We want to add a compact linear module to the catalogue: a servo motor moves a carriage along a straight guide, and the customer bolts a fixture on top. Our buyers are labs, schools and small workshops building test rigs and assembly stations. They want to bolt it down flat and forget about it. Figure on 1,500 a year.

It needs 350 mm of stroke and has to carry 50 kg, with the load's centre up to 80 mm above the mounting face. Speed is 250 mm/s and rated thrust 680 N, which may act at one side of the mounting face. It should come back to the same spot within 0.02 mm. Keep it within 750 mm long, 95 mm wide and 100 mm high, motor included but not its leads, and under 7.5 kg so one person can place it. It lies level, indoors, in a guarded machine. Dust and dropped screws must not get inside, and greasing must not mean taking it apart. Somebody will run it past the end at full speed with the full load on, and that must not wreck it.

Some things are fixed. Customers' plates have M5 threads 100 mm apart along the travel, in two rows 67 mm apart, and bolting the module down mustn't upset its drive. Their fixtures use four M6 screws on 75 mm (along the travel) by 64 mm, plus two 5 mm dowels 64 mm apart across the middle. The drives they own run a 200 W, 220 V, 3,000 rpm servo with the standard 60 mm face: 50 mm pilot, four M5 on a 70 mm circle, 14 x 30 mm shaft. Processes and suppliers are up to you.

# The design

**What the brief asks of the axis**

The motor gives 0.64 N·m rated and 1.91 N·m peak. Three load cases matter:
- Rated thrust at one row of fixture screws. They sit 32 mm off centre and 39 mm above the screw, so 683 N twists the carriage by 22 N·m and pitches it by 27 N·m.
- The same at peak thrust, about 2,040 N.
- A full-speed overrun with 50 kg on the carriage.

**1. Thrust decides the drive**

A belt without a reducer would need a pulley radius of 0.64 / 680 = 0.9 mm, so it is out. A ball screw of 5 mm lead gives 2π x 0.64 x 0.85 / 0.005 = 683 N, and 3,000 rpm gives 250 mm/s. A 10 mm lead would halve the thrust.

The screw is a bought rolled 16 mm one. Its root is 13.4 mm and its bearings leave 486 mm free. Even taken as pinned at both ends it whips only near 6,800 rpm.

**2. Motor in line**

A 60 mm motor folded beside an 82 mm body makes 142 mm of width. Folded on top it also breaks the height limit. In line, the length is 13 (end block) + 498 (base) + 13 (drive block) + 43 (coupling housing) + 11 (motor plate) + 88 (motor) = 666 mm, which fits.

**3. The guide goes into the walls**

Washers on the two bolt rows leave 58 mm between them. Two bolted 15 mm rails need about 68 mm for their blocks alone. A single rail fits, but its ball rows stand only some 15 mm apart.

So the base is a U-shaped 6063-T6 extrusion with a hardened 100Cr6 bar, 10 x 6 mm, pressed into each wall. The carriage runs between them on 4 mm balls, 49 in each circuit, with the rows 42 mm apart. In steel, the base's section of about 1,680 mm² would weigh 6.6 kg; in aluminium it weighs 2.3 kg.

The grooves are gothic arches of 2.1 mm radius, so each row takes load up and down, and the two rows together take it to either side. They are ground after pressing, both in one holding, which removes the error of the seats. The carriage's grooves fall away by 0.03 mm over the last 8 mm, so balls take up load gradually. Even peak thrust at one row of fixture screws, with the 50 kg on, puts an estimated 510 N on the worst ball, against 1,280 N at 4,200 MPa, so the guide takes rated thrust at one side.

**4. Keeping dirt out**

Bellows folded to a fifth of the stroke need 70 mm at each end. At the stops the carriage's top comes within 20.5 and 26.5 mm of the base's ends, so the module would grow by 93 mm, or by 80 mm if they may stand over the far end block. Either way that uses up the 750 mm. Instead, two side covers leave a 39 mm slot, closed by a stainless strip 48 x 0.15 mm that magnets hold down. The carriage lifts it over two acetal pads of 35 mm radius. Bending stress is 193,000 x 0.15 / (2 x 35) = 414 MPa, which suits hard-rolled 301. Sprung shoes lay the strip down again.

**5. Carriage and lubrication**

The carriage is one 6063-T6 extrusion. Its neck passes through the slot and its wings carry six pads, 87 mm above the underside: four with M6 threads, two with 5 H7 holes. Felts oil the raceways and the screw, nitrile wipers scrape the raceways, and a grease nipple on each side feeds both nut and ball circuits from outside.

**6. Screw ends and coupling**

- A back-to-back pair of 7001 bearings in the drive block takes thrust both ways. A 6000 bearing floats in the far block, so the screw can grow.
- Peak thrust toward the motor puts 510 N on each of the bearing retainer's four M3 screws, or 101 MPa on 5.03 mm². The drive block's four M5 screws all sit below the thrust line, at heights of 9 and 32 mm, so the block pries about its foot. With levers of 31.5 and 8.5 mm, each upper screw takes 2,040 x 47.5 / (2 x (31.5 + 8.5² / 31.5)) = 1.43 kN, or 101 MPa on 14.2 mm².
- A double-disc coupling, 3 N·m rated and 6 N·m peak, exceeds the motor's 0.64 and 1.91 N·m.
- Four spigots centre the motor on the bearing seat. Their 0.04 mm play each can add up to 0.08 mm of offset, before tolerances; the coupling takes 0.2 mm.

**7. Running past the end**

Two polyurethane buffers at each end start to work 5 mm beyond the stroke. They can give 5 mm before the carriage cover reaches the drive block. I estimate 12 J, stopped in 3.6 mm with 5.6 kN. The far block pries in the same way, so each upper M4 screw takes 5,600 x 47.5 / 67.6 = 3.9 kN, or 450 MPa on 8.78 mm². That calls for class 8.8 or better. In that hit the screw pushes back on the drive block with at most the same 5.6 kN. That is up to 280 MPa in the retainer's screws and in the block's upper M5 screws, and up to 5,600 x 0.005 / (2π x 0.85) = 5.2 N·m in the coupling, below its 6 N·m peak.

The base's length follows: bosses 14 + 10, buffers 24, overtravel 10, carriage 80, nut flange 10 and stroke 350 make 498 mm.

**8. Bolting to a customer's plate**

Both end blocks stop 0.5 mm above the mounting face. Only the base bears on the plate, so bolting down to a flat plate does not push on the blocks that hold the screw's bearings.

**Making 1,500 a year**

- Extruded 6063: base, side covers, carriage, coupling housing. Each has a constant section along the travel, so the die forms most of it and milling is left for seats, ends and local cuts.
- Milled 6061 plate: both blocks and the motor plate. The thrust bearings' seat and the dowel holes are cut in one set-up.
- Drawn, hardened and ground: the four raceway bars.
- Moulded acetal: return guides, return caps, wear pads, shoes, carriage cover. Moulded polyurethane: buffers.
- Turned C45: bearing retainer and spacer.
- Laser-cut sheet: strip clamps, wiper plates and the coupling cover, which is also bent. Die-cut: felts and wipers. Cut from hard-rolled coil: the strip. Bent or coiled wire: retaining wires and shoe springs.
- Bought: screw and nut, bearings, coupling, magnets, balls, and the servo with its 17-bit absolute encoder.

**Cables**

Nothing electrical runs inside the body. A power lead and an encoder lead leave one side of the motor. The encoder gives home and limits, so no switches are needed. The anodised frame is earthed by a serrated washer under one mounting bolt.

**Assembly**

1. Press the bars into base and carriage, grind the grooves, wash.
2. Fit wear pads, return guides, balls, retaining wires, caps, felts and wipers to the carriage. Add the screw with its nut, flange screws loose.
3. Slide the carriage into the base.
4. Fit the drive block on its dowels, then the thrust bearings, retainer, spacer and locknut. With the carriage at this end, tighten the nut through the key holes.
5. Fit the far bearing and end block. The block has no dowels: it centres on the bearing, and is tightened with the carriage beside it.
6. Fit the side covers with their magnets, lay the strip and clamp it at the motor end.
7. Fit the carriage cover with its shoes. Run the carriage from end to end, then clamp the strip's far end.
8. Fit coupling, housing, motor plate and motor. Tighten the coupling through the housing's window and close it.

For service, once the fixture is off, the carriage cover comes off with four screws and takes shoes and springs with it.

**Check against the brief**

| Target | Verdict |
|---|---|
| 1,500 a year | Processes chosen for it; not costed |
| Stroke 350 mm | Met, plus 5 mm at each end |
| 50 kg, centre 80 mm up | To be tested; the buffer hit governs |
| 250 mm/s | Met, at 3,000 rpm |
| Thrust 680 N | Probably missed, to be confirmed by test: 683 N at the nut leaves only 3 N for the drag of seals and balls, so a slight shortfall at the fixture is likely. Before release the ball screw must be bought to a guaranteed efficiency that covers the measured drag, and the buffer hit worked out again for its higher peak thrust; the model still has the screw without that guarantee and the buffer stop as first worked out |
| Return within 0.02 mm | To be tested; the encoder resolves 0.00004 mm, but the nut's play and the screw's warming govern: 400 mm of screw grows 0.02 mm in about 4.3 K. The screw's order sets no limit on play yet; it must, and the warming in use has to be worked out |
| 750 x 95 x 100 mm | Met: 666 mm long, 87 mm high, body 82 mm wide, 88 mm over the motor's lead outlets |
| Under 7.5 kg | Estimated 6.6 kg; to be weighed |
| Plate, fixture and motor faces | Met: M5 holes at 100 x 67 mm; M6 at 75 x 64 mm and 5 H7 holes 64 mm apart; 50 mm pilot bore, M5 on 70 mm, coupling bored 14 mm with room for the 30 mm shaft |
| Bolting down mustn't upset the drive | Met on a flat plate, with 0.5 mm under both end blocks; an uneven plate still bends the base, so the flatness it needs must be worked out and put in the catalogue |
| Dust and dropped screws | Slot closed over the whole travel; sealing to be tested |
| Greasing from outside | Met for guide and ball nut; the screw's end bearings have no grease port and run on their first filling, whose life is still to be calculated; if it is too short, they need a port |
| Overrun | To be tested, once the thrust bearings' static rating has been checked against the 5.6 kN |

Weak spots, of which I accept all but the wings:
- In a buffer hit the worst ball takes an estimated 1,060 N, against 1,280 N at 4,200 MPa. That is the thinnest margin in the guide.
- The end block's bolts sit below the buffers, so in the same hit the upper two work at about 450 MPa.
- The wings are only 2.6 mm thick beside the wear pads, because the strip comes down there. Their stress with 50 kg on, and in a buffer hit, isn't known yet; it must be calculated before release, and the wings strengthened if it is too high.
- A ball screw runs back, so upright use needs a motor with a brake.
- The side covers come off only with the mounting bolts out. Routine service is from above.
- Grinding in place ties each base and carriage to the grinder after pressing.

design.py (build123d, millimetres) builds the pieces and their assembly, and ends with product, the parts list, where each made piece names the folder of its shop programs. Its other words: bodies: what moves as one, the first standing still; joins: how the copies of a body hold; joints: a tree, each at 0 in the pose drawn; flexible: thin and springy; couples: gears, screws, belts and cables; cables: drawn only; order: each copy with the way it comes from, and how far; show: about six seconds of the product at work; stands: false if it is held, hung or bolted down; mounted: what a wall, door or bench holds; bends: pressed aside as the other moves; carries: the load of its use; yearly: how many are made in a year; spec: the ratings, loads, sizes and flows of such a product; drives: what moves each axis; tools: tool points with their payload; unit: two parts of one bought reducer or screw. Part 1 of 2:

FILE: design.py
"""Embedded-guide linear module, 82 wide, stroke 350: ball screw 16 x 5 and an inline 200 W servo motor."""
import math
from itertools import groupby

from build123d import *


# ---- Main sizes: x along the travel from the base's far end, z from the underside
BODY_W = 82
BASE_L = 498
SHOULDER_Z = 40
DECK_Z = 74  # the strip lies here
AXIS_Z = 48  # screw and motor
STROKE = 350
CARRIAGE_X = 253
LEAD = 5
PAYLOAD_KG = 50
LEAD_IN = 0.5
SIDES = (-1, 1)

# ---- Metric screws: pitch, tap drill, clearance hole, counterbore
PITCH = {3: 0.5, 4: 0.7, 5: 0.8, 6: 1.0, 8: 1.25}
TAP_DRILL = {3: 2.5, 4: 3.3, 5: 4.2, 6: 5.0, 8: 6.8}
CLEAR = {3: 3.4, 4: 4.5, 5: 5.5}
COUNTERBORE = {4: (7.5, 4.5), 5: (9, 5.5)}
SINK_D, SUNK_HEAD = 6.8, 6.72  # ISO 10642 M3
FLUSH = (SINK_D - SUNK_HEAD) / 2
RUN_OUT = 2  # pitches drilled past a blind thread
# Every screw gets thread locker, and those that clamp acetal are tightened to 0.25 N m only

# ---- Ball guide
BALL_D = 4  # picked in steps of 0.002 for a preload of 0.002 across each pair of flanks
BALLS = 49  # in each circuit
BALL_Y, BALL_Z = 21, 22
RETURN_Y, RETURN_D = 10, 4.4
TURN_R = (BALL_Y - RETURN_Y) / 2
RACE_T, RACE_H = 6, 10
RACE_PRESS = 0.015  # over its seat's measured height; a roller spreader, drawn along the channel, presses the base's two bars in against each other
RACE_EDGE = 0.4
RACE_GAP = 1  # between the faces of two bars
SEAT_R, SEAT_LEAD, SEAT_FLARE = 0.3, 0.6, 0.3  # the seat's corners, and the depth and rise of its lead-in
# The grooves are gothic arches with four 45 degree contacts. They are ground after the bars are pressed in, both in one holding, from the mounting face or the pads.
# A ball bears 1280 N at 4200 MPa; peak thrust on one row of pads, with the payload on, loads the worst ball with 510 N.
GROOVE_R = 2.1
GROOVE_SHIFT = (GROOVE_R - BALL_D / 2) / math.sqrt(2)  # of each flank's centre from the ball's, both across and outward
CROWN, CROWN_L = 0.03, 8  # the carriage's grooves fall away toward both ends, so that the balls take up their load gradually
BELL_D, BELL_L = 4.8, 1.5  # lead-in at each end of a groove
ROOT_W, ROOT_DEPTH = 1.5, 2.9  # relief for the grinding wheel, and room for grease and the retaining wire
RACE_BACK = RACE_GAP / 2 + RACE_T
BASE_RACE_L = BASE_L - 0.4

# ---- Base
DATUM_H, SIDE_Y = 10, 39.5
CHANNEL_Y, FLOOR_T = 23, 9
RIDGE_Z, FOOT_T, FOOT_PLAY = 42, 1.5, 0.25  # a side cover's foot laps a ridge, and comes off sideways
MOUNT_X, MOUNT_PITCH, MOUNT_COUNT, MOUNT_Y = 72, 100, 5, 33.5  # for ISO 4762 M5, whose heads and washers of 9 pass the side covers
MOUNT_HOLES = [(MOUNT_X + i * MOUNT_PITCH, s * MOUNT_Y) for i in range(MOUNT_COUNT) for s in SIDES]
LOCATE_D, LOCATE_DEPTH = 5, 8  # H7, in the underside
LOCATE_HOLES = [(MOUNT_X + i * MOUNT_PITCH, -MOUNT_Y) for i in (0.5, MOUNT_COUNT - 1.5)]
FLANK_Y, FLANK_Z, FLANK_THREAD = 34, (9, 32), 11  # the bolts of both blocks
FLANK_HOLES = [(s * FLANK_Y, z) for s in SIDES for z in FLANK_Z]
DOWEL_D, DOWEL_SEAT, DOWEL_L, DOWEL_IN = 4, 3.98, 12, 7  # m6, tight in the base and H7 in the drive block
DOWEL_HOLES = [(s * FLANK_Y, sum(FLANK_Z) / 2) for s in SIDES]

# ---- Side covers and magnets
SIDE_COVER_L = BASE_L - 0.6
WALL_IN, WALL_OUT = 25, 27.5
HEAD_Y, HEAD_Z = 28.5, 67
SLOT_Y, LIP_Z = 19.5, 70
MAGNET_Y, MAGNET_W, MAGNET_T, MAGNET_PLAY = 22.4, 3, 1.5, 0.2
MAGNET_Z = DECK_Z - MAGNET_T - MAGNET_PLAY
SIDE_SCREW_X, SIDE_SCREW_Z = 5.5, 58

# ---- End block and drive block
BLOCK_T, BLOCK_EDGE, BLOCK_R = 13, 0.7, 2.5
END_BEVEL = 2.5  # along the end block's top edge
BLOCK_RELIEF = 0.5  # both blocks end above the mounting face, so that only the base bears on the machine
DRIVE_Y, DRIVE_TOP = 31, 80
END_BOSS, DRIVE_BOSS = 14, 10  # they reach into the channel
BOSS_HALF = [(16, 29, 3), (WALL_IN, 46, 3), (WALL_IN, 62, 2), (SLOT_Y - 0.3, 68, 4.5), (SLOT_Y - 0.3, DECK_Z, 0)]
SMALL_THREAD = 7  # depth of the blind M3 threads
OVERRUN = 5  # from each end of the stroke to the buffers
# A pair of buffers, 55 Shore D, stops a full-speed overrun at peak torque (12 J) in 3.6 with 5.6 kN; they can give 5 before anything else meets
BUFFER_W, BUFFER_L, BUFFER_H, BUFFER_R, BUFFER_Y = 9, 17, 12, 3, 18.5
STEM_D, STEM_L, STEM_PITCH, STEM_BARB, STEM_SEAT = 4.06, 5, 8, 4.6, 4
BUFFER_HOLES = [(s * BUFFER_Y, AXIS_Z + t * STEM_PITCH / 2) for s in SIDES for t in SIDES]

# ---- Screw and its bearings: journals k5, seats H7
SCREW_D, SCREW_PCD, SCREW_GROOVE = 16, 16.6, 3.2
BEARING_W = 8
TAIL_D, TAIL_SEAT, TAIL_X, TAIL_DEPTH = 10, 26, -2, END_BOSS + 9  # bearing 6000, floating
JOURNAL_D, THRUST_SEAT, THRUST_DEPTH = 12, 28, 19  # two bearings 7001, back to back
TAIL_SHOULDER, THRUST_SHOULDER = 15.1, 17.1  # outside of the inner rings
THROAT_D = 22
REAR_X = BASE_L + BLOCK_T
THRUST_X = REAR_X - THRUST_DEPTH
RETAINER_T, RETAINER_NOSE, RETAINER_PCD = 4, 3.4, 36  # the flange stays 0.4 clear, so that the nose clamps the narrowest pair too
RETAINER_BORE = 24  # 1 clear of the locknut
RETAINER_X = THRUST_X + 2 * BEARING_W + RETAINER_NOSE
RETAINER_HOLES = [(RETAINER_PCD / 2 * math.cos(a), RETAINER_PCD / 2 * math.sin(a)) for a in (math.radians(22.5 + 90 * i) for i in range(4))]
SPACER_D, SPACER_BORE, SPACER_L, SPACER_EDGE = 16.5, 12.1, 5, 0.3
LOCKNUT_X, LOCKNUT_L, LOCKNUT_D, LOCKNUT_FLATS = THRUST_X + 2 * BEARING_W + SPACER_L, 7, 22, 19
LOCKNUT_SCREW = 4.5  # from its bearing face
SEAT_D = 10
# The coupling's two disc packs take 0.2 of offset, and the four spigots allow 0.13; the motor's shaft ends free in its hollow middle, 5 from the screw
COUPLING_X, COUPLING_D, HUB_L, DISC_L, MIDDLE_L, DISC_BORE = LOCKNUT_X + LOCKNUT_L + 1, 32, 9, 3, 6, 16
CLAMP_Y, CLAMP_SEAT = 11, 3.5
SPIGOT_PLAY = 0.04  # comes off each spigot

# ---- Ball nut SFU1605, flange toward the motor
NUT_D, NUT_L, NUT_FLANGE_D, NUT_FLANGE_T, NUT_FLATS, NUT_PCD = 28, 40, 48, 10, 40, 38
NUT_HOLES = [(sy * NUT_PCD / math.sqrt(8), sz * NUT_PCD / math.sqrt(8)) for sy in SIDES for sz in SIDES]
NUT_THREAD = 12
NUT_SEAT = 28.5  # the nut floats in it, and finds the screw's axis before its flange is tightened
KEY_HOLE = 5  # through retainer and drive block, to each of the nut's screws
NUT_PORT_Z, NUT_PORT_D, NUT_FEED_D = 17, 2.5, 3.3  # above the screw's axis: the lube port in the flange's face, and the carriage's drilling to it
OIL_RING_D, OIL_RING_BORE, OIL_RING_T = 26, 14, 4  # two oil-soaked felt rings at their free size; they reach into the screw's groove, and seal the grease way round them
OIL_RING_ROOM = 7.2

# ---- Coupling housing, its cover and the motor plate
HOUSING_L, HOUSING_Y, HOUSING_TOP, HOUSING_BOTTOM, SILL_Z = 43, 31, 31, -38, -32  # heights from the screw's axis
HOOD_T, HOOD_R, HOOD_GAP = 1.5, 1.5, 0.3  # the black cover
HOOD_HOLE, HOOD_SEAT_Z = 3.8, 6  # above this height the housing draws back from the cover's bends
HOUSING_BORE, HOUSING_SPIGOT = 46, 3
HOUSING_HOLES = [(sy * 21.5, sz * 23.5) for sy in SIDES for sz in SIDES]
HOUSING_FLANGE, HOUSING_THREAD = 8.5, 9
WINDOW_L, WINDOW_W, WINDOW_R, WINDOW_FLOOR = 37, 30, 5.5, 15  # reaches the coupling's screws
PLATE_T, PLATE_CORNER, PILOT_EDGE = 11, 2, 0.3
PLATE_HOLES = [(sy * 25.5, sz * 15.5) for sy in SIDES for sz in SIDES]
PLATE_THREAD = 11.5
PLATE_X = REAR_X + HOUSING_L
MOTOR_X = PLATE_X + PLATE_T

# ---- Motor: standard 60 mm servo face, pilot 50, four M5 on a circle of 70, shaft 14 x 30
MOTOR_W, MOTOR_L, MOTOR_FLANGE, MOTOR_NOTCH, MOTOR_CAP = 60, 88, 7, 11, 20
MOTOR_STEP, TIE_AT, TIE_D, TIE_H = 2, 18, 5, 2.5  # a step along each corner relief; the heads of the four tie bolts, in pockets of the encoder cap
PILOT_D, PILOT_L, MOTOR_PCD, SHAFT_D, SHAFT_L = 50, 3, 70, 14, 30
MOTOR_HOLES = [(sy * MOTOR_PCD / math.sqrt(8), sz * MOTOR_PCD / math.sqrt(8)) for sy in SIDES for sz in SIDES]
MOTOR_NM, MOTOR_PEAK_NM, MOTOR_RPM, EFFICIENCY = 0.64, 1.91, 3000, 0.85  # a 200 W servo on a ball screw
POWER_X, POWER_OUT, POWER_PLUG_Y = 27, 38, 87
ENCODER_X, ENCODER_OUT, ENCODER_PLUG_Y = 65, 43, 81
LEAD_D = 4.5
ROTOR_D, ROTOR_X, ROTOR_L = 30, 17, 40

# ---- Carriage: x from its middle
SLIDER_L, SLIDER_Z = 80, 11
SLIDER_RACE_L = SLIDER_L - 0.1
SLIDER_Y, BELLY_Y, NECK_Y = 19.5, 22, 18.5
WING_Z, WING_R, BRIDGE_Z, BRIDGE_X = 74.6, 1, 80.5, 19
PAD_Z, PAD_L, PAD_W, PAD_PITCH, PAD_Y = 87, 16, 12, 37.5, 32
RIB_Z, RIB_L = 84, 2 * PAD_PITCH + PAD_L
RIB_IN, RIB_OUT = PAD_Y - PAD_W / 2, PAD_Y + PAD_W / 2
PADS = [(i * PAD_PITCH, s * PAD_Y) for i in (-1, 0, 1) for s in SIDES]
PAD_THREADS = [p for p in PADS if p[0]]  # M6 for the load, whose screws go 12 deep at most
PAD_DOWELS = [p for p in PADS if not p[0]]  # 5 H7
PAD_DOWEL_DEPTH = 5
COVER_SCREWS = [(i * PAD_PITCH / 2, s * PAD_Y) for i in SIDES for s in SIDES]
PASSAGE_D = 20  # round the screw
GREASE_Z, GREASE_THREAD, FLAG_X, FLAG_THREAD = 77.7, 5, 9, 5
GALLERY_TOP, GALLERY_THREAD, OILWAY_D = 78, 7.9, 2

# ---- Return guides and caps, retaining wires, oil felts and wipers
GUIDE_T, ISLAND_R, ISLAND_PLAY = 1.5, 4, 0.1
TURN_X, TURN_Y = SLIDER_L / 2 + GUIDE_T, RETURN_Y + TURN_R  # the middle of each turn
CAP_L, CAP_H, CAP_Y = 14, 8, 20.8
CAP_SCREW_Y, COLLAR_D, COLLAR_L = 3.5, 5.2, 1.5
CAP_SPIGOT_D, CAP_SPIGOT_L = 6.5, 1.5
SCOOP_X, SCOOP_R = 3.2, 1.75  # a tongue in the base's groove, on which the turn's wall runs out to a thin lip behind the wire
PEG_PLAY = 0.2  # on the diameter of moulded pegs, and half of it on that of spigots and collars
# Each wire lies behind the loaded row and follows both turns: it keeps the balls in the carriage, and leads them out of the groove on a tangent
WIRE_D, WIRE_PLAY, WIRE_WRAP, WIRE_TAIL = 0.8, 0.1, 120, 3
WIRE_R = TURN_R + BALL_D / 2 + WIRE_PLAY + WIRE_D / 2
FELT_T, WIPER_T, FELT_Y, FELT_W, FELT_TIP = 3, 1.5, 8, 4, 1.9  # a felt and a wiper of one outline share each pocket
FELT_X, FELT_PINCH = CAP_L - FELT_T - WIPER_T, 0.4
FELT_HEEL = FELT_Y - 0.7  # at their free size they reach into the pocket's back and into the raceway: 10 % of squeeze
FELT_POINT = BALL_Y + BALL_D / 2 + 0.8 - FELT_HEEL
FELT_OUTLINE = [(0, -FELT_W / 2, 0), (FELT_POINT, -FELT_W / 2, FELT_TIP), (FELT_POINT, FELT_W / 2, FELT_TIP), (0, FELT_W / 2, 0)]
BACKING_T, BACKING_H, BACKING_R, BACKING_SLOT = 1.5, 9, 1.5, 2 * CAP_SCREW_Y + CLEAR[3]
CAP_HOLES = [(s * CAP_SCREW_Y, 0) for s in SIDES]

# ---- Sealing strip and what guides it
STRIP_W, STRIP_T = 48, 0.15
CREST_X, ARCH_R, ARCH_ANGLE, ARCH_FLAT = 21, 35, 25, 1
ARCH_SIN, ARCH_COS = math.sin(math.radians(ARCH_ANGLE)), math.cos(math.radians(ARCH_ANGLE))
ARCH_RUN = (2 * ARCH_R + STRIP_T) * ARCH_SIN + ARCH_FLAT * ARCH_COS
ARCH_RISE = (2 * ARCH_R + STRIP_T) * (1 - ARCH_COS) + ARCH_FLAT * ARCH_SIN
CLAMP_L, CLAMP_W, CLAMP_T, CLAMP_R, CLAMP_PITCH = 9, 50, 1, 1.5, 31
CLAMP_X = (1.5, BASE_L - 5.8)
STRIP_ENDS = (CLAMP_X[0] - CLAMP_L / 2, CLAMP_X[1] + CLAMP_L / 2)
STRIP_SLOT = 5.4  # at the far end, where the strip's length is set
CLAMP_SCREWS = [(x, s * CLAMP_PITCH / 2) for x in CLAMP_X for s in SIDES]
RAMP_L, RAMP_W, RAMP_Z = 15, 36, 77.2
WING_X = BRIDGE_X + RAMP_L  # the wings join ribs and neck as far as the wear pads reach
RAMP_PEG_X, RAMP_PEG_Y, RAMP_PEG_D, RAMP_PEG_L = 5.5, 12, 3, 3
RAMP_SEAT = 2.7  # the screw's head lies this high, clear of the strip
SHOE_X, SHOE_L, SHOE_W, SHOE_H, SHOE_R, SHOE_FLOOR = CREST_X + ARCH_RUN, 6.4, 46, 6.3, 6, 1.8
SHOE_POCKET, SHOE_CORE_L = 4, 21
LUG_W, LUG_OUT, LUG_Z, LUG_T = 3, 1.6, 4.2, 1.3  # at each end of a shoe, above its sole
SPRING_Y, SPRING_D, SPRING_WIRE, SPRING_COILS, SPRING_FREE = 15, 3.4, 0.3, 6, 9
SPRING_Z, SPRING_TOP = DECK_Z + STRIP_T + SHOE_FLOOR, 81.8
SPRING_L = SPRING_TOP - SPRING_Z

# ---- Carriage cover
COVER_L, COVER_W, NOSE_W, COVER_TAPER_X = 134, 81, 66, 48
NOSE_R, COVER_R = 8, 3.5
COVER_Z, COVER_TOP, NOSE_Z = 74.6, 86.5, 82
COVER_WALL, COVER_ROOF, DRAFT = 2, COVER_TOP - RIB_Z, 1
NOTCH_L, NOTCH_Z = 30, 81.5
MOUTH_W, MOUTH_Z = 52, 77.5  # passes over the strip clamps
WINDOW_PLAY, SHOE_PLAY, FRAME_T, FRAME_Z = 0.3, 0.1, 1.3, 76.4
POST_D, POST_PILOT, SHOE_DROP = 4.4, 1.75, 0.6  # a post beyond each lug; with the cover off, the shoe drops onto the washers of their screws
POST_Y, POST_Z = SHOE_W / 2 + LUG_OUT + WINDOW_PLAY + POST_D / 2, DECK_Z + STRIP_T + LUG_Z - SHOE_DROP
POSTS = [(s * SHOE_X, t * POST_Y) for s in SIDES for t in SIDES]
KEEPER_D, KEEPER_L, KEEPER_PITCH, KEEPER_WASHER = 2.2, 5.5, 1, 7  # the screw's length under its washer

DOWN = (Align.CENTER, Align.CENTER, Align.MAX)
UP = (Align.CENTER, Align.CENTER, Align.MIN)


def both_sides(half):
    """A symmetric outline from its right half; corners are (across, up, radius)."""
    return half + [(-u, v, r) for u, v, r in reversed(half)]


def profile(corners, plane=Plane.XY):
    """A sketch of an outline with rounded corners."""
    with BuildSketch(plane) as sketch:
        Polygon(*[(u, v) for u, v, _ in corners], align=None)
        for u, v, r in corners:
            if r:
                fillet(sketch.vertices().sort_by_distance((u, v, 0))[0], r)
    return sketch.sketch


def x_face(x, way, z=0):
    """The plane at x that looks along way; its own axes are across and up."""
    return Plane((x, 0, z), x_dir=(0, way, 0), z_dir=(way, 0, 0))


def y_face(y, way):
    """The plane at y that looks along way; its first axis is x."""
    return Plane((0, y, 0), x_dir=(1, 0, 0), z_dir=(0, way, 0))


def on(plane, points):
    return Locations(*[plane.location * Location(p) for p in points])


def hole(d, depth, lead_in=0):
    Cylinder(d / 2, depth, align=DOWN, mode=Mode.SUBTRACT)
    if lead_in:
        Cone(d / 2, d / 2 + lead_in, lead_in, align=DOWN, mode=Mode.SUBTRACT)


def drilled_depth(m, depth):
    return depth + RUN_OUT * PITCH[m]


def tapped(m, depth):
    hole(m, depth)
    hole(TAP_DRILL[m], drilled_depth(m, depth))


def counterbored(m, depth, sunk=None):
    hole(CLEAR[m], depth)
    hole(COUNTERBORE[m][0], sunk or COUNTERBORE[m][1])


def countersunk(depth):
    hole(CLEAR[3], depth, (SINK_D - CLEAR[3]) / 2)


def race_seat(mouth, back, stock):
    """Corners of a raceway's seat, from top to bottom, with a lead-in at its mouth; stock is left on its back and flanks."""
    way = math.copysign(1, back - mouth)
    upper = [(mouth, RACE_H / 2 + SEAT_FLARE, 0), (mouth + way * SEAT_LEAD * (1 + stock / SEAT_FLARE), RACE_H / 2 - stock, 0), (back - way * stock, RACE_H / 2 - stock, SEAT_R)]
    return [(y, BALL_Z + z, r) for y, z, r in upper] + [(y, BALL_Z - z, r) for y, z, r in reversed(upper)]


def base_half(stock=0.0):
    """Right half of the base's section; stock is left on the underside and in the raceway seat."""
    ridge = WALL_OUT - FOOT_T - FOOT_PLAY
    return [(BODY_W / 2, -stock, 0), (BODY_W / 2, DATUM_H, 0.5), (SIDE_Y, DATUM_H + 0.5, 0.5), (SIDE_Y, SHOULDER_Z - 1, 0), (SIDE_Y - 1, SHOULDER_Z, 0),
            (ridge, SHOULDER_Z, 0.3), (ridge, RIDGE_Z, 0.4), (CHANNEL_Y + 1, RIDGE_Z, 0.4), (CHANNEL_Y, SHOULDER_Z - 1.5, 3),
            *race_seat(CHANNEL_Y, BALL_Y + RACE_BACK, stock), (CHANNEL_Y, FLOOR_T, 2)]


def make_base():
    with BuildPart() as part:
        extrude(profile(both_sides(base_half()), Plane.YZ), BASE_L, dir=(1, 0, 0))
        with on(Plane.XY.offset(SHOULDER_Z), MOUNT_HOLES):
            hole(CLEAR[5], SHOULDER_Z)
        with on(Plane(origin=(0, 0, 0), x_dir=(1, 0, 0), z_dir=(0, 0, -1)), [(x, -y) for x, y in LOCATE_HOLES]):
            hole(LOCATE_D, LOCATE_DEPTH)
        for end, m in ((x_face(0, -1), 4), (x_face(BASE_L, 1), 5)):
            with on(end, FLANK_HOLES):
                tapped(m, FLANK_THREAD)
        with on(x_face(BASE_L, 1), DOWEL_HOLES):
            hole(DOWEL_SEAT, DOWEL_IN + 1)
    return part.part


def gothic_arch(x):
    """The groove's section at x: what two circles have in common."""
    with BuildSketch(Plane.YZ.offset(x)) as arch:
        for s, mode in zip(SIDES, (Mode.ADD, Mode.INTERSECT)):
            with Locations((s * GROOVE_SHIFT, RACE_GAP / 2 + GROOVE_SHIFT)):
                Circle(GROOVE_R, mode=mode)
    return arch.sketch


def raceway(length, crown=0.0):
    """A hardened bar along x with its groove facing +z."""
    with BuildPart() as part:
        with BuildSketch(Plane.YZ) as section:
            Rectangle(RACE_H + RACE_PRESS, RACE_T, align=(Align.CENTER, Align.MAX))
            chamfer(section.vertices(), RACE_EDGE)
            SlotOverall(2 * ROOT_DEPTH, ROOT_W, rotation=90, mode=Mode.SUBTRACT)
        extrude(amount=length / 2, both=True)
        straight = length / 2 - CROWN_L * bool(crown)
        extrude(gothic_arch(0), straight, dir=(1, 0, 0), both=True, mode=Mode.SUBTRACT)
        for s in SIDES:
            if crown:
                extrude(gothic_arch(s * straight), CROWN_L + 1, dir=(s * CROWN_L, 0, -crown), mode=Mode.SUBTRACT)
            with on(x_face(s * length / 2, s), [(0, RACE_GAP / 2)]):
                Cone(BALL_D - BELL_D / 2, BELL_D / 2, 2 * BELL_L, align=DOWN, mode=Mode.SUBTRACT)
    return part.part


def make_base_raceway():
    return raceway(BASE_RACE_L)


def make_carriage_raceway():
    return raceway(SLIDER_RACE_L, CROWN)


def side_cover_section():
    left, right = (MAGNET_Y + s * (MAGNET_W / 2 + MAGNET_PLAY) for s in SIDES)
    foot, lap = SHOULDER_Z + FOOT_PLAY, RIDGE_Z + FOOT_PLAY
    return [(WALL_IN, lap, 0.3), (WALL_OUT - FOOT_T, lap, 0.3), (WALL_OUT - FOOT_T, foot, 0.4), (WALL_OUT, foot, 0.4), (WALL_OUT, HEAD_Z - 2, 3), (HEAD_Y, HEAD_Z, 1), (HEAD_Y, DECK_Z, 1),
            (right, DECK_Z, 0), (right, MAGNET_Z, 0), (left, MAGNET_Z, 0), (left, DECK_Z, 0), (SLOT_Y, DECK_Z, 0.4), (SLOT_Y, LIP_Z, 0.5), (WALL_IN, LIP_Z, 1.5)]


def make_side_cover():
    with BuildPart() as part:
        extrude(profile(side_cover_section(), Plane.YZ), SIDE_COVER_L / 2, dir=(1, 0, 0), both=True)
        with on(y_face(WALL_OUT, 1), [(s * (BASE_L / 2 - SIDE_SCREW_X), -SIDE_SCREW_Z) for s in SIDES]):
            countersunk(WALL_OUT - WALL_IN)
    return part.part


def make_magnet_strip():
    with BuildPart() as part:
        Box(BASE_L - 1, MAGNET_W, MAGNET_T, align=UP)
    return part.part


BLOCK_FOOT = [(BODY_W / 2, BLOCK_RELIEF, 1), (BODY_W / 2, SHOULDER_Z, 1.5)]
END_HALF = BLOCK_FOOT + [(WALL_OUT, SHOULDER_Z, BLOCK_R), (WALL_OUT, HEAD_Z - 2, 3), (HEAD_Y, HEAD_Z, 1), (HEAD_Y, DECK_Z, 1)]
DRIVE_HALF = BLOCK_FOOT + [(DRIVE_Y, SHOULDER_Z, BLOCK_R), (DRIVE_Y, DRIVE_TOP, 2)]


def block(half, way, boss, clamp_x):
    """What both blocks share. x = 0 lies on the base's end, and the boss reaches along way into the channel."""
    with BuildPart() as part:
        extrude(profile(both_sides(half), Plane.YZ), BLOCK_T, dir=(-way, 0, 0))
        chamfer(part.faces().sort_by(Axis.X)[0 if way > 0 else -1].edges(), BLOCK_EDGE)
        extrude(profile(both_sides(BOSS_HALF), Plane.YZ), boss, dir=(way, 0, 0))
        chamfer(part.faces().sort_by(Axis.X)[-1 if way > 0 else 0].edges(), LEAD_IN)
        with on(x_face(way * boss, way), BUFFER_HOLES):
            hole(STEM_SEAT, STEM_L + 1, 0.3)
        with on(Plane.XY.offset(DECK_Z), [(clamp_x, s * CLAMP_PITCH / 2) for s in SIDES]):
            tapped(3, SMALL_THREAD)
        for s in SIDES:
            with on(y_face(s * WALL_IN, s), [(way * SIDE_SCREW_X, -s * SIDE_SCREW_Z)]):
                tapped(3, SMALL_THREAD)
    return part.part


def make_end_block():
    """It has no dowels: the tail bearing centres it on the screw, and its bolts have room to follow."""
    blank = block(END_HALF, 1, END_BOSS, CLAMP_X[0])
    with BuildPart() as part:
        add(blank)
        with BuildSketch(Plane.XZ):
            with Locations((-BLOCK_T, DECK_Z)):
                RegularPolygon(END_BEVEL, 4)
        extrude(amount=BODY_W / 2, both=True, mode=Mode.SUBTRACT)
        with on(x_face(END_BOSS, 1), [(0, AXIS_Z)]):
            hole(TAIL_SEAT, TAIL_DEPTH, LEAD_IN)
        with on(x_face(-BLOCK_T, -1), FLANK_HOLES):
            counterbored(4, BLOCK_T)
    return part.part


def make_drive_block():
    blank = block(DRIVE_HALF, -1, DRIVE_BOSS, CLAMP_X[1] - BASE_L)
    with BuildPart() as part:
        add(blank)
        rear = x_face(BLOCK_T, 1, AXIS_Z)
        with on(rear, [(0, 0)]):
            hole(THRUST_SEAT, THRUST_DEPTH, LEAD_IN)
            hole(THROAT_D, BLOCK_T + DRIVE_BOSS)
        with on(rear, RETAINER_HOLES):
            tapped(3, SMALL_THREAD)
        with on(rear, NUT_HOLES):
            hole(KEY_HOLE, BLOCK_T + DRIVE_BOSS)
        with on(rear, HOUSING_HOLES):
            tapped(5, HOUSING_THREAD)
        with on(x_face(BLOCK_T, 1), FLANK_HOLES):
            counterbored(5, BLOCK_T)
        with on(x_face(0, -1), DOWEL_HOLES):
            hole(DOWEL_D, BLOCK_T, 0.3)
    return part.part


def make_retainer():
    """Clamps the outer rings of the thrust pair, and centres the coupling housing on their bore."""
    with BuildPart() as part:
        Cylinder((HOUSING_BORE - SPIGOT_PLAY) / 2, RETAINER_T, align=UP)
        Cylinder((THRUST_SEAT - SPIGOT_PLAY) / 2, RETAINER_NOSE, align=DOWN)
        rims = part.edges().filter_by(GeomType.CIRCLE).group_by(Axis.Z)
        chamfer(rims[0] + rims[-1], LEAD_IN)
        Hole(RETAINER_BORE / 2)
        with Locations(*RETAINER_HOLES):
            Hole(CLEAR[3] / 2)
        with Locations(*NUT_HOLES):
            Hole(KEY_HOLE / 2)
    return part.part


def ring(outer, inner, length, edge=0):
    with BuildPart() as part:
        with BuildSketch():
            Circle(outer / 2)
            Circle(inner / 2, mode=Mode.SUBTRACT)
        extrude(amount=length)
        if edge:
            chamfer(part.edges().filter_by(GeomType.CIRCLE).sort_by(SortBy.RADIUS)[-2:], edge)
    return part.part


def make_spacer():
    return ring(SPACER_D, SPACER_BORE, SPACER_L, SPACER_EDGE)


def make_buffer():
    """A pad on two barbed stems."""
    barbs = [(r / 2, -z) for top in (1, 3) for r, z in ((STEM_D, top), (STEM_BARB, top), (STEM_BARB, top + 0.5))]
    with BuildPart() as stem:
        with BuildSketch(Plane.XZ):
            Polygon((0, 0), (STEM_D / 2, 0), *barbs, (STEM_D / 2 - 0.2, -STEM_L), (0, -STEM_L), align=None)
        revolve(axis=Axis.Z)
    with BuildPart() as part:
        with BuildSketch():
            RectangleRounded(BUFFER_W, BUFFER_L, BUFFER_R)
        extrude(amount=BUFFER_H, taper=DRAFT)
        fillet(part.edges().group_by(Axis.Z)[-1], 0.5)
        with GridLocations(0, STEM_PITCH, 1, 2):
            add(stem.part)
    return part.part


HOUSING_HALF = [(HOUSING_Y, HOUSING_BOTTOM, PLATE_CORNER), (HOUSING_Y, SILL_Z, 0.5), (HOUSING_Y - HOOD_T, SILL_Z, 0), (HOUSING_Y - HOOD_T, HOOD_SEAT_Z, 0),
                (HOUSING_Y - HOOD_T - HOOD_GAP, HOUSING_TOP - HOOD_T - HOOD_GAP, 2)]
PLATE_HALF = [(HOUSING_Y, HOUSING_BOTTOM, PLATE_CORNER), (HOUSING_Y, HOUSING_TOP, PLATE_CORNER)]


def make_coupling_housing():
    with BuildPart() as part:
        extrude(profile(both_sides(HOUSING_HALF), Plane.YZ), HOUSING_L, dir=(1, 0, 0))
        rear = x_face(HOUSING_L, 1)
        with on(rear, [(0, 0)]):
            Cylinder((PILOT_D - SPIGOT_PLAY) / 2, HOUSING_SPIGOT, align=UP)
        chamfer(part.faces().sort_by(Axis.X)[-1].edges(), LEAD_IN)
        with on(x_face(0, -1), [(0, 0)]):
            hole(HOUSING_BORE, HOUSING_L + HOUSING_SPIGOT, LEAD_IN)
        with BuildSketch(Plane.XY.offset(WINDOW_FLOOR)):
            with Locations((HOUSING_L / 2, 0)):
                RectangleRounded(WINDOW_L, WINDOW_W, WINDOW_R)
        extrude(amount=HOUSING_TOP, mode=Mode.SUBTRACT)
        with on(rear, HOUSING_HOLES):
            counterbored(5, HOUSING_L, HOUSING_L - HOUSING_FLANGE)
        with on(rear, PLATE_HOLES):
            tapped(4, PLATE_THREAD)
        for s in SIDES:
            with on(y_face(s * (HOUSING_Y - HOOD_T), s), [(HOUSING_L / 2, 0)]):
                hole(3, HOUSING_Y - HOUSING_BORE / 2)
    return part.part


def make_coupling_cover():
    foot = SILL_Z + HOOD_GAP
    section = both_sides([(HOUSING_Y - HOOD_T, HOUSING_TOP - HOOD_T, HOOD_R), (HOUSING_Y - HOOD_T, foot, 0), (HOUSING_Y, foot, 0), (HOUSING_Y, HOUSING_TOP, HOOD_R + HOOD_T)])
    with BuildPart() as part:
        extrude(profile(section, Plane.YZ), HOUSING_L / 2 - HOOD_GAP, dir=(1, 0, 0), both=True)
        with Locations(Plane.XZ):
            Hole(HOOD_HOLE / 2)
    return part.part


def make_motor_plate():
    with BuildPart() as part:
        extrude(profile(both_sides(PLATE_HALF), Plane.YZ), PLATE_T, dir=(1, 0, 0))
        chamfer(part.edges().group_by(Axis.X)[0] + part.edges().group_by(Axis.X)[-1], LEAD_IN)
        rear = x_face(PLATE_T, 1)
        for end in (x_face(0, -1), rear):
            with on(end, [(0, 0)]):
                hole(PILOT_D, PLATE_T, PILOT_EDGE)
        with on(rear, MOTOR_HOLES):
            hole(5, PLATE_T)
        with on(rear, PLATE_HOLES):
            counterbored(4, PLATE_T)
    return part.part


def carriage_half(stock=0.0):
    """Right half of the carriage's extruded section; stock is left on the pads and in the raceway seat."""
    return [(SLIDER_Y, SLIDER_Z, 0.5), *reversed(race_seat(SLIDER_Y, BALL_Y - RACE_BACK, stock)), (SLIDER_Y, 29, 1), (BELLY_Y, 32, 1),
            (BELLY_Y, 63, 1), (NECK_Y, 67, 1), (NECK_Y, WING_Z, WING_R), (RIB_OUT, WING_Z, 0), (RIB_OUT, PAD_Z + stock, 0), (RIB_IN, PAD_Z + stock, 0), (RIB_IN, BRIDGE_Z, 0)]


def make_carriage():
    relief_r = (RIB_IN - NECK_Y) / 2
    with BuildPart() as part:
        extrude(profile(both_sides(carriage_half()), Plane.YZ), RIB_L / 2, dir=(1, 0, 0), both=True)
        # six pads stand on the two ribs
        with Locations(*[(s * PAD_PITCH / 2, 0, RIB_Z) for s in SIDES]):
            Box(PAD_PITCH - PAD_L, BODY_W, PAD_Z - RIB_Z, align=UP, mode=Mode.SUBTRACT)
        for s in SIDES:
            # the bridge is cut back in two steps where the strip comes down, and the body is shorter than the ribs
            for x, z in ((BRIDGE_X, RAMP_Z), (WING_X, WING_Z - WING_R)):
                with BuildSketch(Plane.XY.offset(z)):
                    with Locations((s * (x + RIB_L / 2), 0)):
                        RectangleRounded(RIB_L, 2 * RIB_IN, relief_r)
                extrude(amount=PAD_Z, mode=Mode.SUBTRACT)
            with Locations((s * (SLIDER_L + RIB_L) / 2, 0, 0)):
                Box(RIB_L, 2 * RIB_IN, PAD_Z, align=UP, mode=Mode.SUBTRACT)
            end = x_face(s * SLIDER_L / 2, s, BALL_Z)
            with on(end, [(t * RETURN_Y, 0) for t in SIDES]):
                hole(RETURN_D, SLIDER_L / 2)
                hole(CAP_SPIGOT_D, CAP_SPIGOT_L + 0.1)
            with on(end, CAP_HOLES):
                tapped(3, SMALL_THREAD)
            with on(Plane.XY.offset(RAMP_Z), [(s * (BRIDGE_X + RAMP_PEG_X), t * RAMP_PEG_Y) for t in SIDES]):
                hole(RAMP_PEG_D, RAMP_PEG_L + 1)
            with Locations((s * (BRIDGE_X + RAMP_PEG_X), 0, RAMP_Z)):
                tapped(3, SMALL_THREAD)
            # grease port between the two holes for an optional sensor flag
            side = y_face(s * RIB_OUT, s)
            with on(side, [(0, -s * GREASE_Z)]):
                hole(4, GREASE_THREAD)
                hole(TAP_DRILL[4], RIB_OUT)
            with on(side, [(t * FLAG_X, -s * GREASE_Z) for t in SIDES]):
                tapped(3, FLAG_THREAD)
        rear = x_face(SLIDER_L / 2, 1, AXIS_Z)
        with on(rear, [(0, 0)]):
            hole(NUT_SEAT, NUT_L + OIL_RING_ROOM, 0.3)
            hole(PASSAGE_D, SLIDER_L)
        with on(rear, NUT_HOLES):
            tapped(5, NUT_THREAD)
        # the grease gallery feeds the nut's port by a drilling, and runs on round the felt rings to a cross hole into both return bores
        with on(rear, [(0, NUT_PORT_Z)]):
            hole(NUT_FEED_D, SLIDER_L / 2 - 2)
        with Locations(Plane((0, 0, SLIDER_Z), z_dir=(0, 0, -1))):
            hole(8, GALLERY_THREAD)
            hole(TAP_DRILL[8], GALLERY_TOP - SLIDER_Z)
        with Locations(Plane.XZ.shift_origin((0, 0, BALL_Z))):
            Cylinder(OILWAY_D / 2, 2 * SLIDER_Y, mode=Mode.SUBTRACT)
        with on(Plane.XY.offset(PAD_Z), PAD_THREADS):
            hole(6, PAD_Z - WING_Z)
        with on(Plane.XY.offset(PAD_Z), PAD_DOWELS):
            hole(LOCATE_D, PAD_DOWEL_DEPTH, 0.3)
        with on(Plane.XY.offset(RIB_Z), COVER_SCREWS):
            hole(3, RIB_Z - WING_Z)
    return part.part


def turn_channel(side):
    """Cuts the balls' way round the turn on that side; x = 0 is the turn's middle."""
    with BuildSketch(Plane.YZ, mode=Mode.PRIVATE) as section:
        with Locations((side * RETURN_Y, 0)):
            Circle(RETURN_D / 2)
    revolve(section.sketch, Axis((0, side * TURN_Y, 0), (0, 0, side)), 180, mode=Mode.SUBTRACT)


def make_return_guide():
    """The inner wall of both turns. Two spigots locate it in the return bores, and two collars locate the cap on it."""
    with BuildPart() as part:
        with BuildSketch(Plane.YZ):
            Rectangle(2 * CAP_Y, CAP_H)
        extrude(amount=-GUIDE_T)
        for s in SIDES:
            with Locations((0, s * TURN_Y, 0)):
                Cylinder(ISLAND_R, RETURN_D - 2 * ISLAND_PLAY, 180, rotation=(0, 0, -90), align=(Align.CENTER, Align.MIN, Align.CENTER))
            turn_channel(s)
        with on(x_face(-GUIDE_T, -1), [(s * RETURN_Y, 0) for s in SIDES]):
            Cylinder((CAP_SPIGOT_D - PEG_PLAY / 2) / 2, CAP_SPIGOT_L, align=UP)
        chamfer(part.edges().group_by(Axis.X)[0], 0.3)
        with on(x_face(0, 1), CAP_HOLES):
            Cylinder(COLLAR_D / 2, COLLAR_L, align=UP)
        chamfer(part.edges(Select.LAST).group_by(Axis.X)[-1], 0.3)
        with on(x_face(0, 1), [(s * y, 0) for s in SIDES for y in (RETURN_Y, BALL_Y)]):
            hole(RETURN_D, GUIDE_T + CAP_SPIGOT_L)
        with on(x_face(COLLAR_L, 1), CAP_HOLES):
            hole(CLEAR[3], COLLAR_L + GUIDE_T)
    return part.part


def return_cap_blank():
    """The cap's block, and the two tongues that reach into the base's grooves."""
    with BuildPart() as part:
        with BuildSketch(Plane.YZ):
            Rectangle(2 * CAP_Y, CAP_H)
        extrude(amount=CAP_L, taper=DRAFT / 2)
        with BuildSketch(Plane.YZ.offset(SCOOP_X)):
            with GridLocations(2 * BALL_Y, 0, 2, 1):
                Circle(SCOOP_R)
        extrude(amount=FELT_X + FELT_PINCH - SCOOP_X, taper=DRAFT)
    return part.part


def make_return_cap():
    """The outer wall of both turns, with a slot for each wire and a pocket for each felt and wiper."""
    blank = return_cap_blank()
    outer = WIRE_R + WIRE_D / 2 + WIRE_PLAY
    with BuildPart() as part:
        add(blank)
        for s in SIDES:
            turn_channel(s)
            with Locations((0, s * TURN_Y, 0)):
                Cylinder(TURN_R, RETURN_D, mode=Mode.SUBTRACT)
            with BuildSketch():
                with BuildLine():
                    arc = JernArc((0, s * (TURN_Y + outer)), (1, 0), outer, -s * WIRE_WRAP)
                    end = arc @ 1 + (arc % 1) * (WIRE_TAIL + 0.3)
                    Polyline(arc @ 1, end, (0, end.Y), arc @ 0)
                make_face()
            extrude(amount=WIRE_D / 2 + WIRE_PLAY, both=True, mode=Mode.SUBTRACT)
            with BuildSketch(x_face(FELT_X + FELT_PINCH, 1)):
                with Locations((s * (FELT_Y + CAP_Y / 2), 0)):
                    Rectangle(CAP_Y, FELT_W)
            extrude(amount=CAP_L, taper=-DRAFT / 2, mode=Mode.SUBTRACT)
        with on(x_face(0, -1), CAP_HOLES):
            Cone(CLEAR[3] / 2, CLEAR[3] / 2 + 0.15, CAP_L, align=DOWN, mode=Mode.SUBTRACT)
            hole(COLLAR_D + PEG_PLAY / 2, COLLAR_L + 0.2)
    return part.part


def make_retaining_wire():
    """y = 0 runs through the middle of both turns."""
    with BuildPart() as part:
        with BuildLine():
            row = Line((-TURN_X, WIRE_R), (TURN_X, WIRE_R))
            for end, s in ((0, -1), (1, 1)):
                arc = JernArc(row @ end, (s, 0), WIRE_R, -s * WIRE_WRAP)
                Line(arc @ 1, arc @ 1 + (arc % 1) * WIRE_TAIL)
        with BuildSketch(Plane(arc @ 1 + (arc % 1) * WIRE_TAIL, z_dir=arc % 1)):
            Circle(WIRE_D / 2)
        sweep()
    return part.part


def make_oil_felt():
    """Its nose wipes oil onto both flanks of the base's raceway."""
    with BuildPart() as part:
        extrude(profile(FELT_OUTLINE), FELT_T)
    return part.part


def make_wiper():
    with BuildPart() as part:
        extrude(profile(FELT_OUTLINE), WIPER_T)
    return part.part


def make_wiper_plate():
    """Clamps a return cap and closes its pockets."""
    with BuildPart() as part:
        with BuildSketch():
            RectangleRounded(2 * CAP_Y, BACKING_H, BACKING_R)
            SlotOverall(BACKING_SLOT, CLEAR[3], mode=Mode.SUBTRACT)
        extrude(amount=BACKING_T)
    return part.part


def make_oil_ring():
    return ring(OIL_RING_D, OIL_RING_BORE, OIL_RING_T)


def make_strip():
    """Flat spring strip, drawn with the arch into which the carriage lifts it. x = 0 is the arch's middle."""
    # Its stiffness spreads the arch: it lifts each shoe by 1, and lies flat again at the cover's ends
    foot, r = CREST_X + ARCH_RUN, ARCH_R + STRIP_T / 2
    with BuildPart() as part:
        with BuildSketch(Plane.XZ):
            with BuildLine():
                run = Line((STRIP_ENDS[0] - CARRIAGE_X, STRIP_T / 2), (-foot, STRIP_T / 2))
                for way, then in ((1, 2 * CREST_X), (-1, STRIP_ENDS[1] - CARRIAGE_X - foot)):
                    run = JernArc(run @ 1, run % 1, r, way * ARCH_ANGLE)
                    run = Line(run @ 1, run @ 1 + (run % 1) * ARCH_FLAT)
                    run = JernArc(run @ 1, run % 1, r, -way * ARCH_ANGLE)
                    run = Line(run @ 1, run @ 1 + (run % 1) * then)
            trace(line_width=STRIP_T)
        extrude(amount=STRIP_W / 2, both=True)
        with BuildSketch():
            with Locations(*[(x - CARRIAGE_X, y) for x, y in CLAMP_SCREWS[:2]]):
                SlotOverall(STRIP_SLOT, CLEAR[3])
            with Locations(*[(x - CARRIAGE_X, y) for x, y in CLAMP_SCREWS[2:]]):
                Circle(CLEAR[3] / 2)
        extrude(amount=STRIP_T, mode=Mode.SUBTRACT)
    return part.part


def make_strip_clamp():
    with BuildPart() as part:
        with BuildSketch():
            RectangleRounded(CLAMP_L, CLAMP_W, CLAMP_R)
            with GridLocations(0, CLAMP_PITCH, 1, 2):
                Circle(CLEAR[3] / 2, mode=Mode.SUBTRACT)
        extrude(amount=CLAMP_T)
    return part.part


def make_wear_pad():
    """The strip slides over its crest."""
    crest, high = CREST_X - BRIDGE_X, DECK_Z + ARCH_RISE - RAMP_Z - 0.03
    with BuildPart() as part:
        with BuildSketch():
            with Locations((RAMP_L, 0)):
                Rectangle(RAMP_L - PEG_PLAY, RAMP_W, align=(Align.MAX, Align.CENTER))
        extrude(amount=high, taper=DRAFT)
        with BuildSketch(Plane.XZ):
            with Locations((crest, high - ARCH_R)):
                Circle(ARCH_R)
            Rectangle(crest, high, align=(Align.MIN, Align.MIN))
        extrude(amount=RAMP_W, both=True, mode=Mode.INTERSECT)
        with Locations(*[(RAMP_PEG_X, s * RAMP_PEG_Y) for s in SIDES]):
            Cylinder((RAMP_PEG_D - PEG_PLAY) / 2, RAMP_PEG_L, align=DOWN)
        chamfer(part.edges().group_by(Axis.Z)[0], 0.4)
        with Locations((RAMP_PEG_X, 0, RAMP_SEAT)):
            countersunk(RAMP_SEAT)
            Cylinder(SINK_D / 2, high, align=UP, mode=Mode.SUBTRACT)
    return part.part


SHOE_SOLE = SHOE_R - math.sqrt(SHOE_R**2 - (SHOE_L / 2) ** 2)


def make_shoe():
    """Two springs press its round sole on the strip, and two lugs keep it in the cover."""
    with BuildPart() as part:
        with BuildSketch(Plane.XZ):
            with BuildLine():
                sole = ThreePointArc((-SHOE_L / 2, SHOE_SOLE), (0, 0), (SHOE_L / 2, SHOE_SOLE))
                Line(sole @ 1, sole @ 0)
            make_face()
        extrude(amount=SHOE_W / 2, both=True)
        with BuildSketch(Plane.XY.offset(SHOE_SOLE)):
            Rectangle(SHOE_L, SHOE_W)
        extrude(amount=SHOE_H - SHOE_SOLE, taper=DRAFT)
        chamfer(part.edges().group_by(Axis.Z)[-1], 0.3)
        with BuildSketch(Plane.XY.offset(SHOE_H)):
            Rectangle(SHOE_POCKET - 0.6, SHOE_CORE_L)
            with GridLocations(0, SHOE_W - 5.4, 1, 2):
                Rectangle(SHOE_POCKET - 0.6, 2.6)
        extrude(amount=SHOE_FLOOR - SHOE_H, taper=DRAFT, mode=Mode.SUBTRACT)
        fillet(part.edges(Select.LAST).filter_by_position(Axis.Z, SHOE_FLOOR - 0.1, SHOE_H - 0.1), 0.5)
        with Locations(*[(0, s * SPRING_Y, SHOE_H) for s in SIDES]):
            Cone(SHOE_POCKET / 2 - 0.1, SHOE_POCKET / 2, SHOE_H - SHOE_FLOOR, align=DOWN, mode=Mode.SUBTRACT)
        for s in SIDES:
            root, tip = s * (SHOE_W / 2 - 0.4), s * (SHOE_W / 2 + LUG_OUT)
            extrude(profile([(root, LUG_Z, 0), (tip, LUG_Z, 0), (tip, LUG_Z + LUG_T, 0.5), (root, LUG_Z + LUG_T, 0)], Plane.YZ), LUG_W / 2, both=True)
    return part.part


def make_shoe_spring():
    return ring(SPRING_D, SPRING_D - 2 * SPRING_WIRE, SPRING_L)


def cover_body(wall=0.0, roof=0.0):
    """The cover's outer body, or with wall and roof the room inside it."""
    x, y, nose = COVER_L / 2 - wall, COVER_W / 2 - wall, NOSE_W / 2 - 0.7 * wall
    plan = both_sides([(COVER_TAPER_X - 0.2 * wall, -y, 0), (x, -nose, 0), (x, nose, 0), (COVER_TAPER_X - 0.2 * wall, y, 0)])
    side = both_sides([(COVER_L / 2, COVER_Z, 0), (COVER_L / 2, NOSE_Z - roof, 0), (COVER_TAPER_X - 1, COVER_TOP - roof, 0)])
    with BuildPart() as part:
        extrude(profile(plan, Plane.XY.offset(COVER_Z)), COVER_TOP - COVER_Z, taper=DRAFT)
        extrude(profile(side, Plane.XZ), COVER_W, both=True, mode=Mode.INTERSECT)
        for at, r in ((x, NOSE_R), (COVER_TAPER_X, COVER_R)):
            fillet([e for e in part.edges() if e.bounding_box().size.Z > 3 and e.bounding_box().size.X < 1 and abs(abs(e.center().X) - at) < 1], r - wall)
        creases = [e for e in part.edges() if abs(e.center().Y) < 1 and abs(e.center().X) < COVER_TAPER_X]
        fillet([e for e in part.edges() if e.bounding_box().min.Z > NOSE_Z - roof - 0.5 and e not in creases], 0.25 if wall else 1)
    return part.part

def make_carriage_cover():
    outer, room = cover_body(), cover_body(COVER_WALL, COVER_ROOF)
    pocket_l, frame_w = SHOE_L + 2 * SHOE_PLAY, SHOE_W - 1
    with BuildPart() as part:
        add(outer)
        add(room, mode=Mode.SUBTRACT)
        # notches at the grease ports, mouths for the strip
        notch = both_sides([(NOTCH_L / 2 + 1, COVER_Z - 1, 0), (NOTCH_L / 2 - 1, NOTCH_Z, 1.5)])
        extrude(profile(notch, Plane.XZ), COVER_W, both=True, mode=Mode.SUBTRACT)
        mouth = both_sides([(MOUTH_W / 2 + 0.3, COVER_Z - 1, 0), (MOUTH_W / 2, MOUTH_Z, 0.8)])
        extrude(profile(mouth, Plane.YZ), COVER_L, both=True, mode=Mode.SUBTRACT)
        # two walls with a lead-in and two posts guide each shoe; each spring has a seat with a peg
        for s in SIDES:
            with BuildPart(mode=Mode.PRIVATE) as frame:
                with BuildSketch(Plane.XY.offset(FRAME_Z)):
                    with Locations((s * SHOE_X, 0)):
                        Rectangle(pocket_l + 2 * FRAME_T, frame_w)
                extrude(amount=RIB_Z - FRAME_Z, taper=-DRAFT)
                pocket = both_sides([(pocket_l / 2 + 0.4, FRAME_Z, 0), (pocket_l / 2, FRAME_Z + LEAD_IN, 0), (pocket_l / 2 - 0.05, SPRING_TOP, 0)])
                extrude(profile(pocket, Plane.XZ.shift_origin((s * SHOE_X, 0, 0))), SHOE_W / 2, both=True, mode=Mode.SUBTRACT)
                with Locations(*[(s * SHOE_X, t * POST_Y, POST_Z) for t in SIDES]):
                    Cone(POST_D / 2, POST_D / 2 + 0.1, RIB_Z - POST_Z, align=UP)
                with Locations(*[(s * SHOE_X, t * SPRING_Y, SPRING_TOP) for t in SIDES]):
                    Cone(0.9, 1.2, 2.5, align=DOWN)
                add(outer, mode=Mode.INTERSECT)
            add(frame.part)
        with Locations(*[(x, y, POST_Z) for x, y in POSTS]):
            Cylinder(POST_PILOT / 2, KEEPER_L + 0.7, align=UP, mode=Mode.SUBTRACT)
        with BuildSketch(Plane.XY.offset(RIB_Z)):
            with Locations(*PADS):
                Rectangle(PAD_L + 2 * WINDOW_PLAY, PAD_W + 2 * WINDOW_PLAY)
        extrude(amount=COVER_ROOF, taper=-DRAFT, mode=Mode.SUBTRACT)
        with on(Plane.XY.offset(COVER_TOP), COVER_SCREWS):
            countersunk(COVER_ROOF)
    return part.part


# ---- Bought parts: the balls of nut and bearings, and the motor's windings, bearings and encoder are left out
SCREW_START, SCREW_END = TAIL_X - 4, COUPLING_X + HUB_L
CIRCLIP_GROOVE = 9.6  # DIN 471, shaft 10


def make_ball_screw():
    """Rolled screw with machined ends, along its z, which is the product's x."""
    tail = TAIL_X + BEARING_W
    steps = [(TAIL_D, TAIL_X - 1.1), (CIRCLIP_GROOVE, TAIL_X), (TAIL_D, tail), (13, tail + 2), (SCREW_D, THRUST_X), (JOURNAL_D, COUPLING_X - 0.5), (SEAT_D, SCREW_END)]
    with BuildPart() as groove:
        with BuildLine():
            Helix(LEAD, LEAD, SCREW_PCD / 2)
        with BuildSketch(Plane.XZ):
            with Locations((SCREW_PCD / 2, 0)):
                Circle(SCREW_GROOVE / 2)
        sweep(is_frenet=True)
    with BuildPart() as part:
        start = SCREW_START
        for d, end in steps:
            with Locations((0, 0, start)):
                Cylinder(d / 2, end - start, align=UP)
            start = end
        ends = part.edges().filter_by(GeomType.CIRCLE).group_by(Axis.Z)
        chamfer(ends[0] + ends[-1], LEAD_IN)
        with Locations(*[Pos(0, 0, tail - 1 + i * LEAD) * Rot(0, 0, 90) for i in range((THRUST_X - tail) // LEAD - 1)]):
            add(groove.part, mode=Mode.SUBTRACT)
    return part.part


def make_ball_nut():
    with BuildPart() as part:
        with BuildSketch():
            Circle(NUT_FLANGE_D / 2)
            Rectangle(NUT_FLANGE_D, NUT_FLATS, mode=Mode.INTERSECT)
            with Locations(*NUT_HOLES, *[(s * NUT_PCD / 2, 0) for s in SIDES]):  # six holes, of which four are used
                Circle(CLEAR[5] / 2, mode=Mode.SUBTRACT)
        extrude(amount=-NUT_FLANGE_T)
        Cylinder((NUT_D - SPIGOT_PLAY) / 2, NUT_L, align=UP)
        chamfer(part.edges().group_by(Axis.Z)[-1], LEAD_IN)
        Hole(SCREW_D / 2 + 0.05)
        # the lube port in the flange's face meets a radial hole to the balls, whose outer end is plugged
        with Locations((0, NUT_PORT_Z, 0)):
            hole(NUT_PORT_D, NUT_FLANGE_T / 2)
        with on(y_face(NUT_PORT_Z + NUT_PORT_D / 2 + 0.3, 1), [(0, NUT_FLANGE_T / 2)]):
            hole(NUT_PORT_D + 0.5, NUT_PORT_Z)
    return part.part


def make_tail_bearing_outer_ring():
    return ring(TAIL_SEAT, TAIL_SHOULDER + 0.1, BEARING_W, 0.3)


def make_tail_bearing_inner_ring():
    return ring(TAIL_SHOULDER, TAIL_D, BEARING_W)


def make_thrust_bearing_outer_ring():
    return ring(THRUST_SEAT, THRUST_SHOULDER + 0.1, BEARING_W, 0.3)


def make_thrust_bearing_inner_ring():
    return ring(THRUST_SHOULDER, JOURNAL_D, BEARING_W)


def make_circlip():
    with BuildPart() as part:
        with BuildSketch():
            with Locations((-0.4, 0)):
                Circle(6.2)
            with GridLocations(0, 3.4, 1, 2):
                with Locations((5.8, 0)):
                    Circle(1.3)
                    Circle(0.6, mode=Mode.SUBTRACT)
            Circle(CIRCLIP_GROOVE / 2, mode=Mode.SUBTRACT)
            Rectangle(TAIL_D, 1, align=(Align.MIN, Align.CENTER), mode=Mode.SUBTRACT)
        extrude(amount=1)
    return part.part


def make_locknut():
    # Its set screw bears on the thread through a brass pad
    with BuildPart() as part:
        with BuildSketch():
            Circle(LOCKNUT_D / 2)
            Rectangle(LOCKNUT_FLATS, LOCKNUT_D, mode=Mode.INTERSECT)
        extrude(amount=LOCKNUT_L)
        Hole(JOURNAL_D / 2)
        with on(y_face(LOCKNUT_D / 2, 1), [(0, -LOCKNUT_SCREW)]):
            hole(3, LOCKNUT_D / 2)
    return part.part


FLEX_L = 2 * DISC_L + MIDDLE_L
HUBS = [(HUB_L / 2, SEAT_D), (1.5 * HUB_L + FLEX_L, SHAFT_D)]


def make_coupling():
    """Two slit clamping hubs, two disc packs and a floating ring between them, along z; the screws come from +y."""
    with BuildPart() as part:
        with Locations((0, 0, HUB_L + FLEX_L / 2)):
            Cylinder(COUPLING_D / 2 - 3, FLEX_L)
            Cylinder(COUPLING_D / 2, MIDDLE_L)
            with Locations(*[(0, 0, s * (MIDDLE_L + DISC_L) / 2) for s in SIDES]):
                Cylinder(COUPLING_D / 2, 1)
            Cylinder(DISC_BORE / 2, FLEX_L, mode=Mode.SUBTRACT)
        for z, bore in HUBS:
            with Locations((0, 0, z)):
                Cylinder(COUPLING_D / 2, HUB_L)
                Cylinder(bore / 2, HUB_L, mode=Mode.SUBTRACT)
                Box(COUPLING_D, 1, HUB_L, align=(Align.MIN, Align.CENTER, Align.CENTER), mode=Mode.SUBTRACT)
            with on(y_face(CLAMP_SEAT, 1), [(CLAMP_Y, -z)]):
                Cylinder(3, COUPLING_D / 2, align=UP, mode=Mode.SUBTRACT)
                hole(CLEAR[3], CLAMP_SEAT)
                hole(3, COUPLING_D / 2 + CLAMP_SEAT)
    return part.part


def motor_section(half, notch, step=0):
    """A square with relieved corners; with step, each edge of a relief is rebated."""
    inner = half - notch
    edge = [(half, inner - step, 0.8), (half - step, inner - step, 0.5), (half - step, inner, 0.8)] if step else [(half, inner, 1.5)]
    quarter = [*edge, (inner, inner, 5), *[(v, u, r) for u, v, r in reversed(edge)]]
    return both_sides([(u, -v, r) for u, v, r in reversed(quarter)] + quarter)


def make_motor():
    """Case of the servo motor; x = 0 is its flange."""
    with BuildPart() as part:
        with BuildSketch(Plane.YZ):
            RectangleRounded(MOTOR_W, MOTOR_W, 4)
            with Locations(*MOTOR_HOLES):
                Circle(CLEAR[5] / 2, mode=Mode.SUBTRACT)
        extrude(amount=MOTOR_FLANGE)
        extrude(profile(motor_section(MOTOR_W / 2 - 0.5, MOTOR_NOTCH + MOTOR_STEP), Plane.YZ), MOTOR_L, dir=(1, 0, 0))
        # front shield, stator and encoder cap, with a seam between each two
        for start, end, step in ((0, 14, 0), (14.6, MOTOR_L - MOTOR_CAP - 0.6, MOTOR_STEP), (MOTOR_L - MOTOR_CAP, MOTOR_L, 0)):
            extrude(profile(motor_section(MOTOR_W / 2, MOTOR_NOTCH, step), Plane.YZ.offset(start)), end - start, dir=(1, 0, 0))
        chamfer(part.faces().sort_by(Axis.X)[-1].edges(), 0.8)
        with on(x_face(MOTOR_L - MOTOR_CAP + 3, 1), [(sy * TIE_AT, sz * TIE_AT) for sy in SIDES for sz in SIDES]):
            Cylinder(TIE_D / 2 + 1, MOTOR_CAP, align=UP, mode=Mode.SUBTRACT)
            Cylinder(TIE_D / 2, TIE_H, align=UP)
        with on(x_face(0, -1), [(0, 0)]):
            Cylinder((PILOT_D - SPIGOT_PLAY) / 2, PILOT_L, align=UP)
        chamfer(part.faces().sort_by(Axis.X)[0].edges(), LEAD_IN)
        with on(x_face(-PILOT_L, -1), [(0, 0)]):
            hole(SHAFT_D + 0.1, MOTOR_L - MOTOR_CAP)
        with on(x_face(ROTOR_X - 0.05, -1), [(0, 0)]):
            hole(ROTOR_D + 1, ROTOR_L + 0.1)
        # outlets of the two leads
        for x, out, length, height in ((POWER_X, POWER_OUT, 16, 18), (ENCODER_X, ENCODER_OUT, 24, 22)):
            with BuildSketch(y_face(MOTOR_W / 2 - 1, 1)):
                with Locations((x, 0)):
                    RectangleRounded(length, height, 3)
            extrude(amount=out - MOTOR_W / 2 + 1, taper=5)
            with on(y_face(out, 1), [(x, 0)]):
                Cone(4.5, 3.5, 4, align=UP)
    return part.part


def make_motor_shaft():
    with BuildPart() as part:
        with Locations((0, 0, -SHAFT_L)):
            Cylinder(SHAFT_D / 2, SHAFT_L + MOTOR_L - MOTOR_CAP - PILOT_L - 0.05, align=UP)
        chamfer(part.edges().group_by(Axis.Z)[0], LEAD_IN)
        with Locations((0, 0, ROTOR_X)):
            Cylinder(ROTOR_D / 2, ROTOR_L, align=UP)
    return part.part


def plug(ways, width, length):
    """A keyed plug of ways x ways contacts with a latch; the lead enters at z = 0."""
    nose, pitch = 7, 4.2
    with BuildPart() as part:
        with BuildSketch():
            RectangleRounded(width, width, 1)
        extrude(amount=length - nose)
        with BuildSketch(Plane.XY.offset(length - nose)):
            Rectangle(width - 1.6, width - 1.6)
            with Locations((width / 2 - 0.8, 0)):
                Rectangle(1.4, 1.6)
            with GridLocations(pitch, pitch, ways, ways):
                Circle(1.2, mode=Mode.SUBTRACT)
        extrude(amount=nose)
        with Locations((0, -width / 2, length / 2 - 2)):
            Box(4, 3, length / 2)
    return part.part
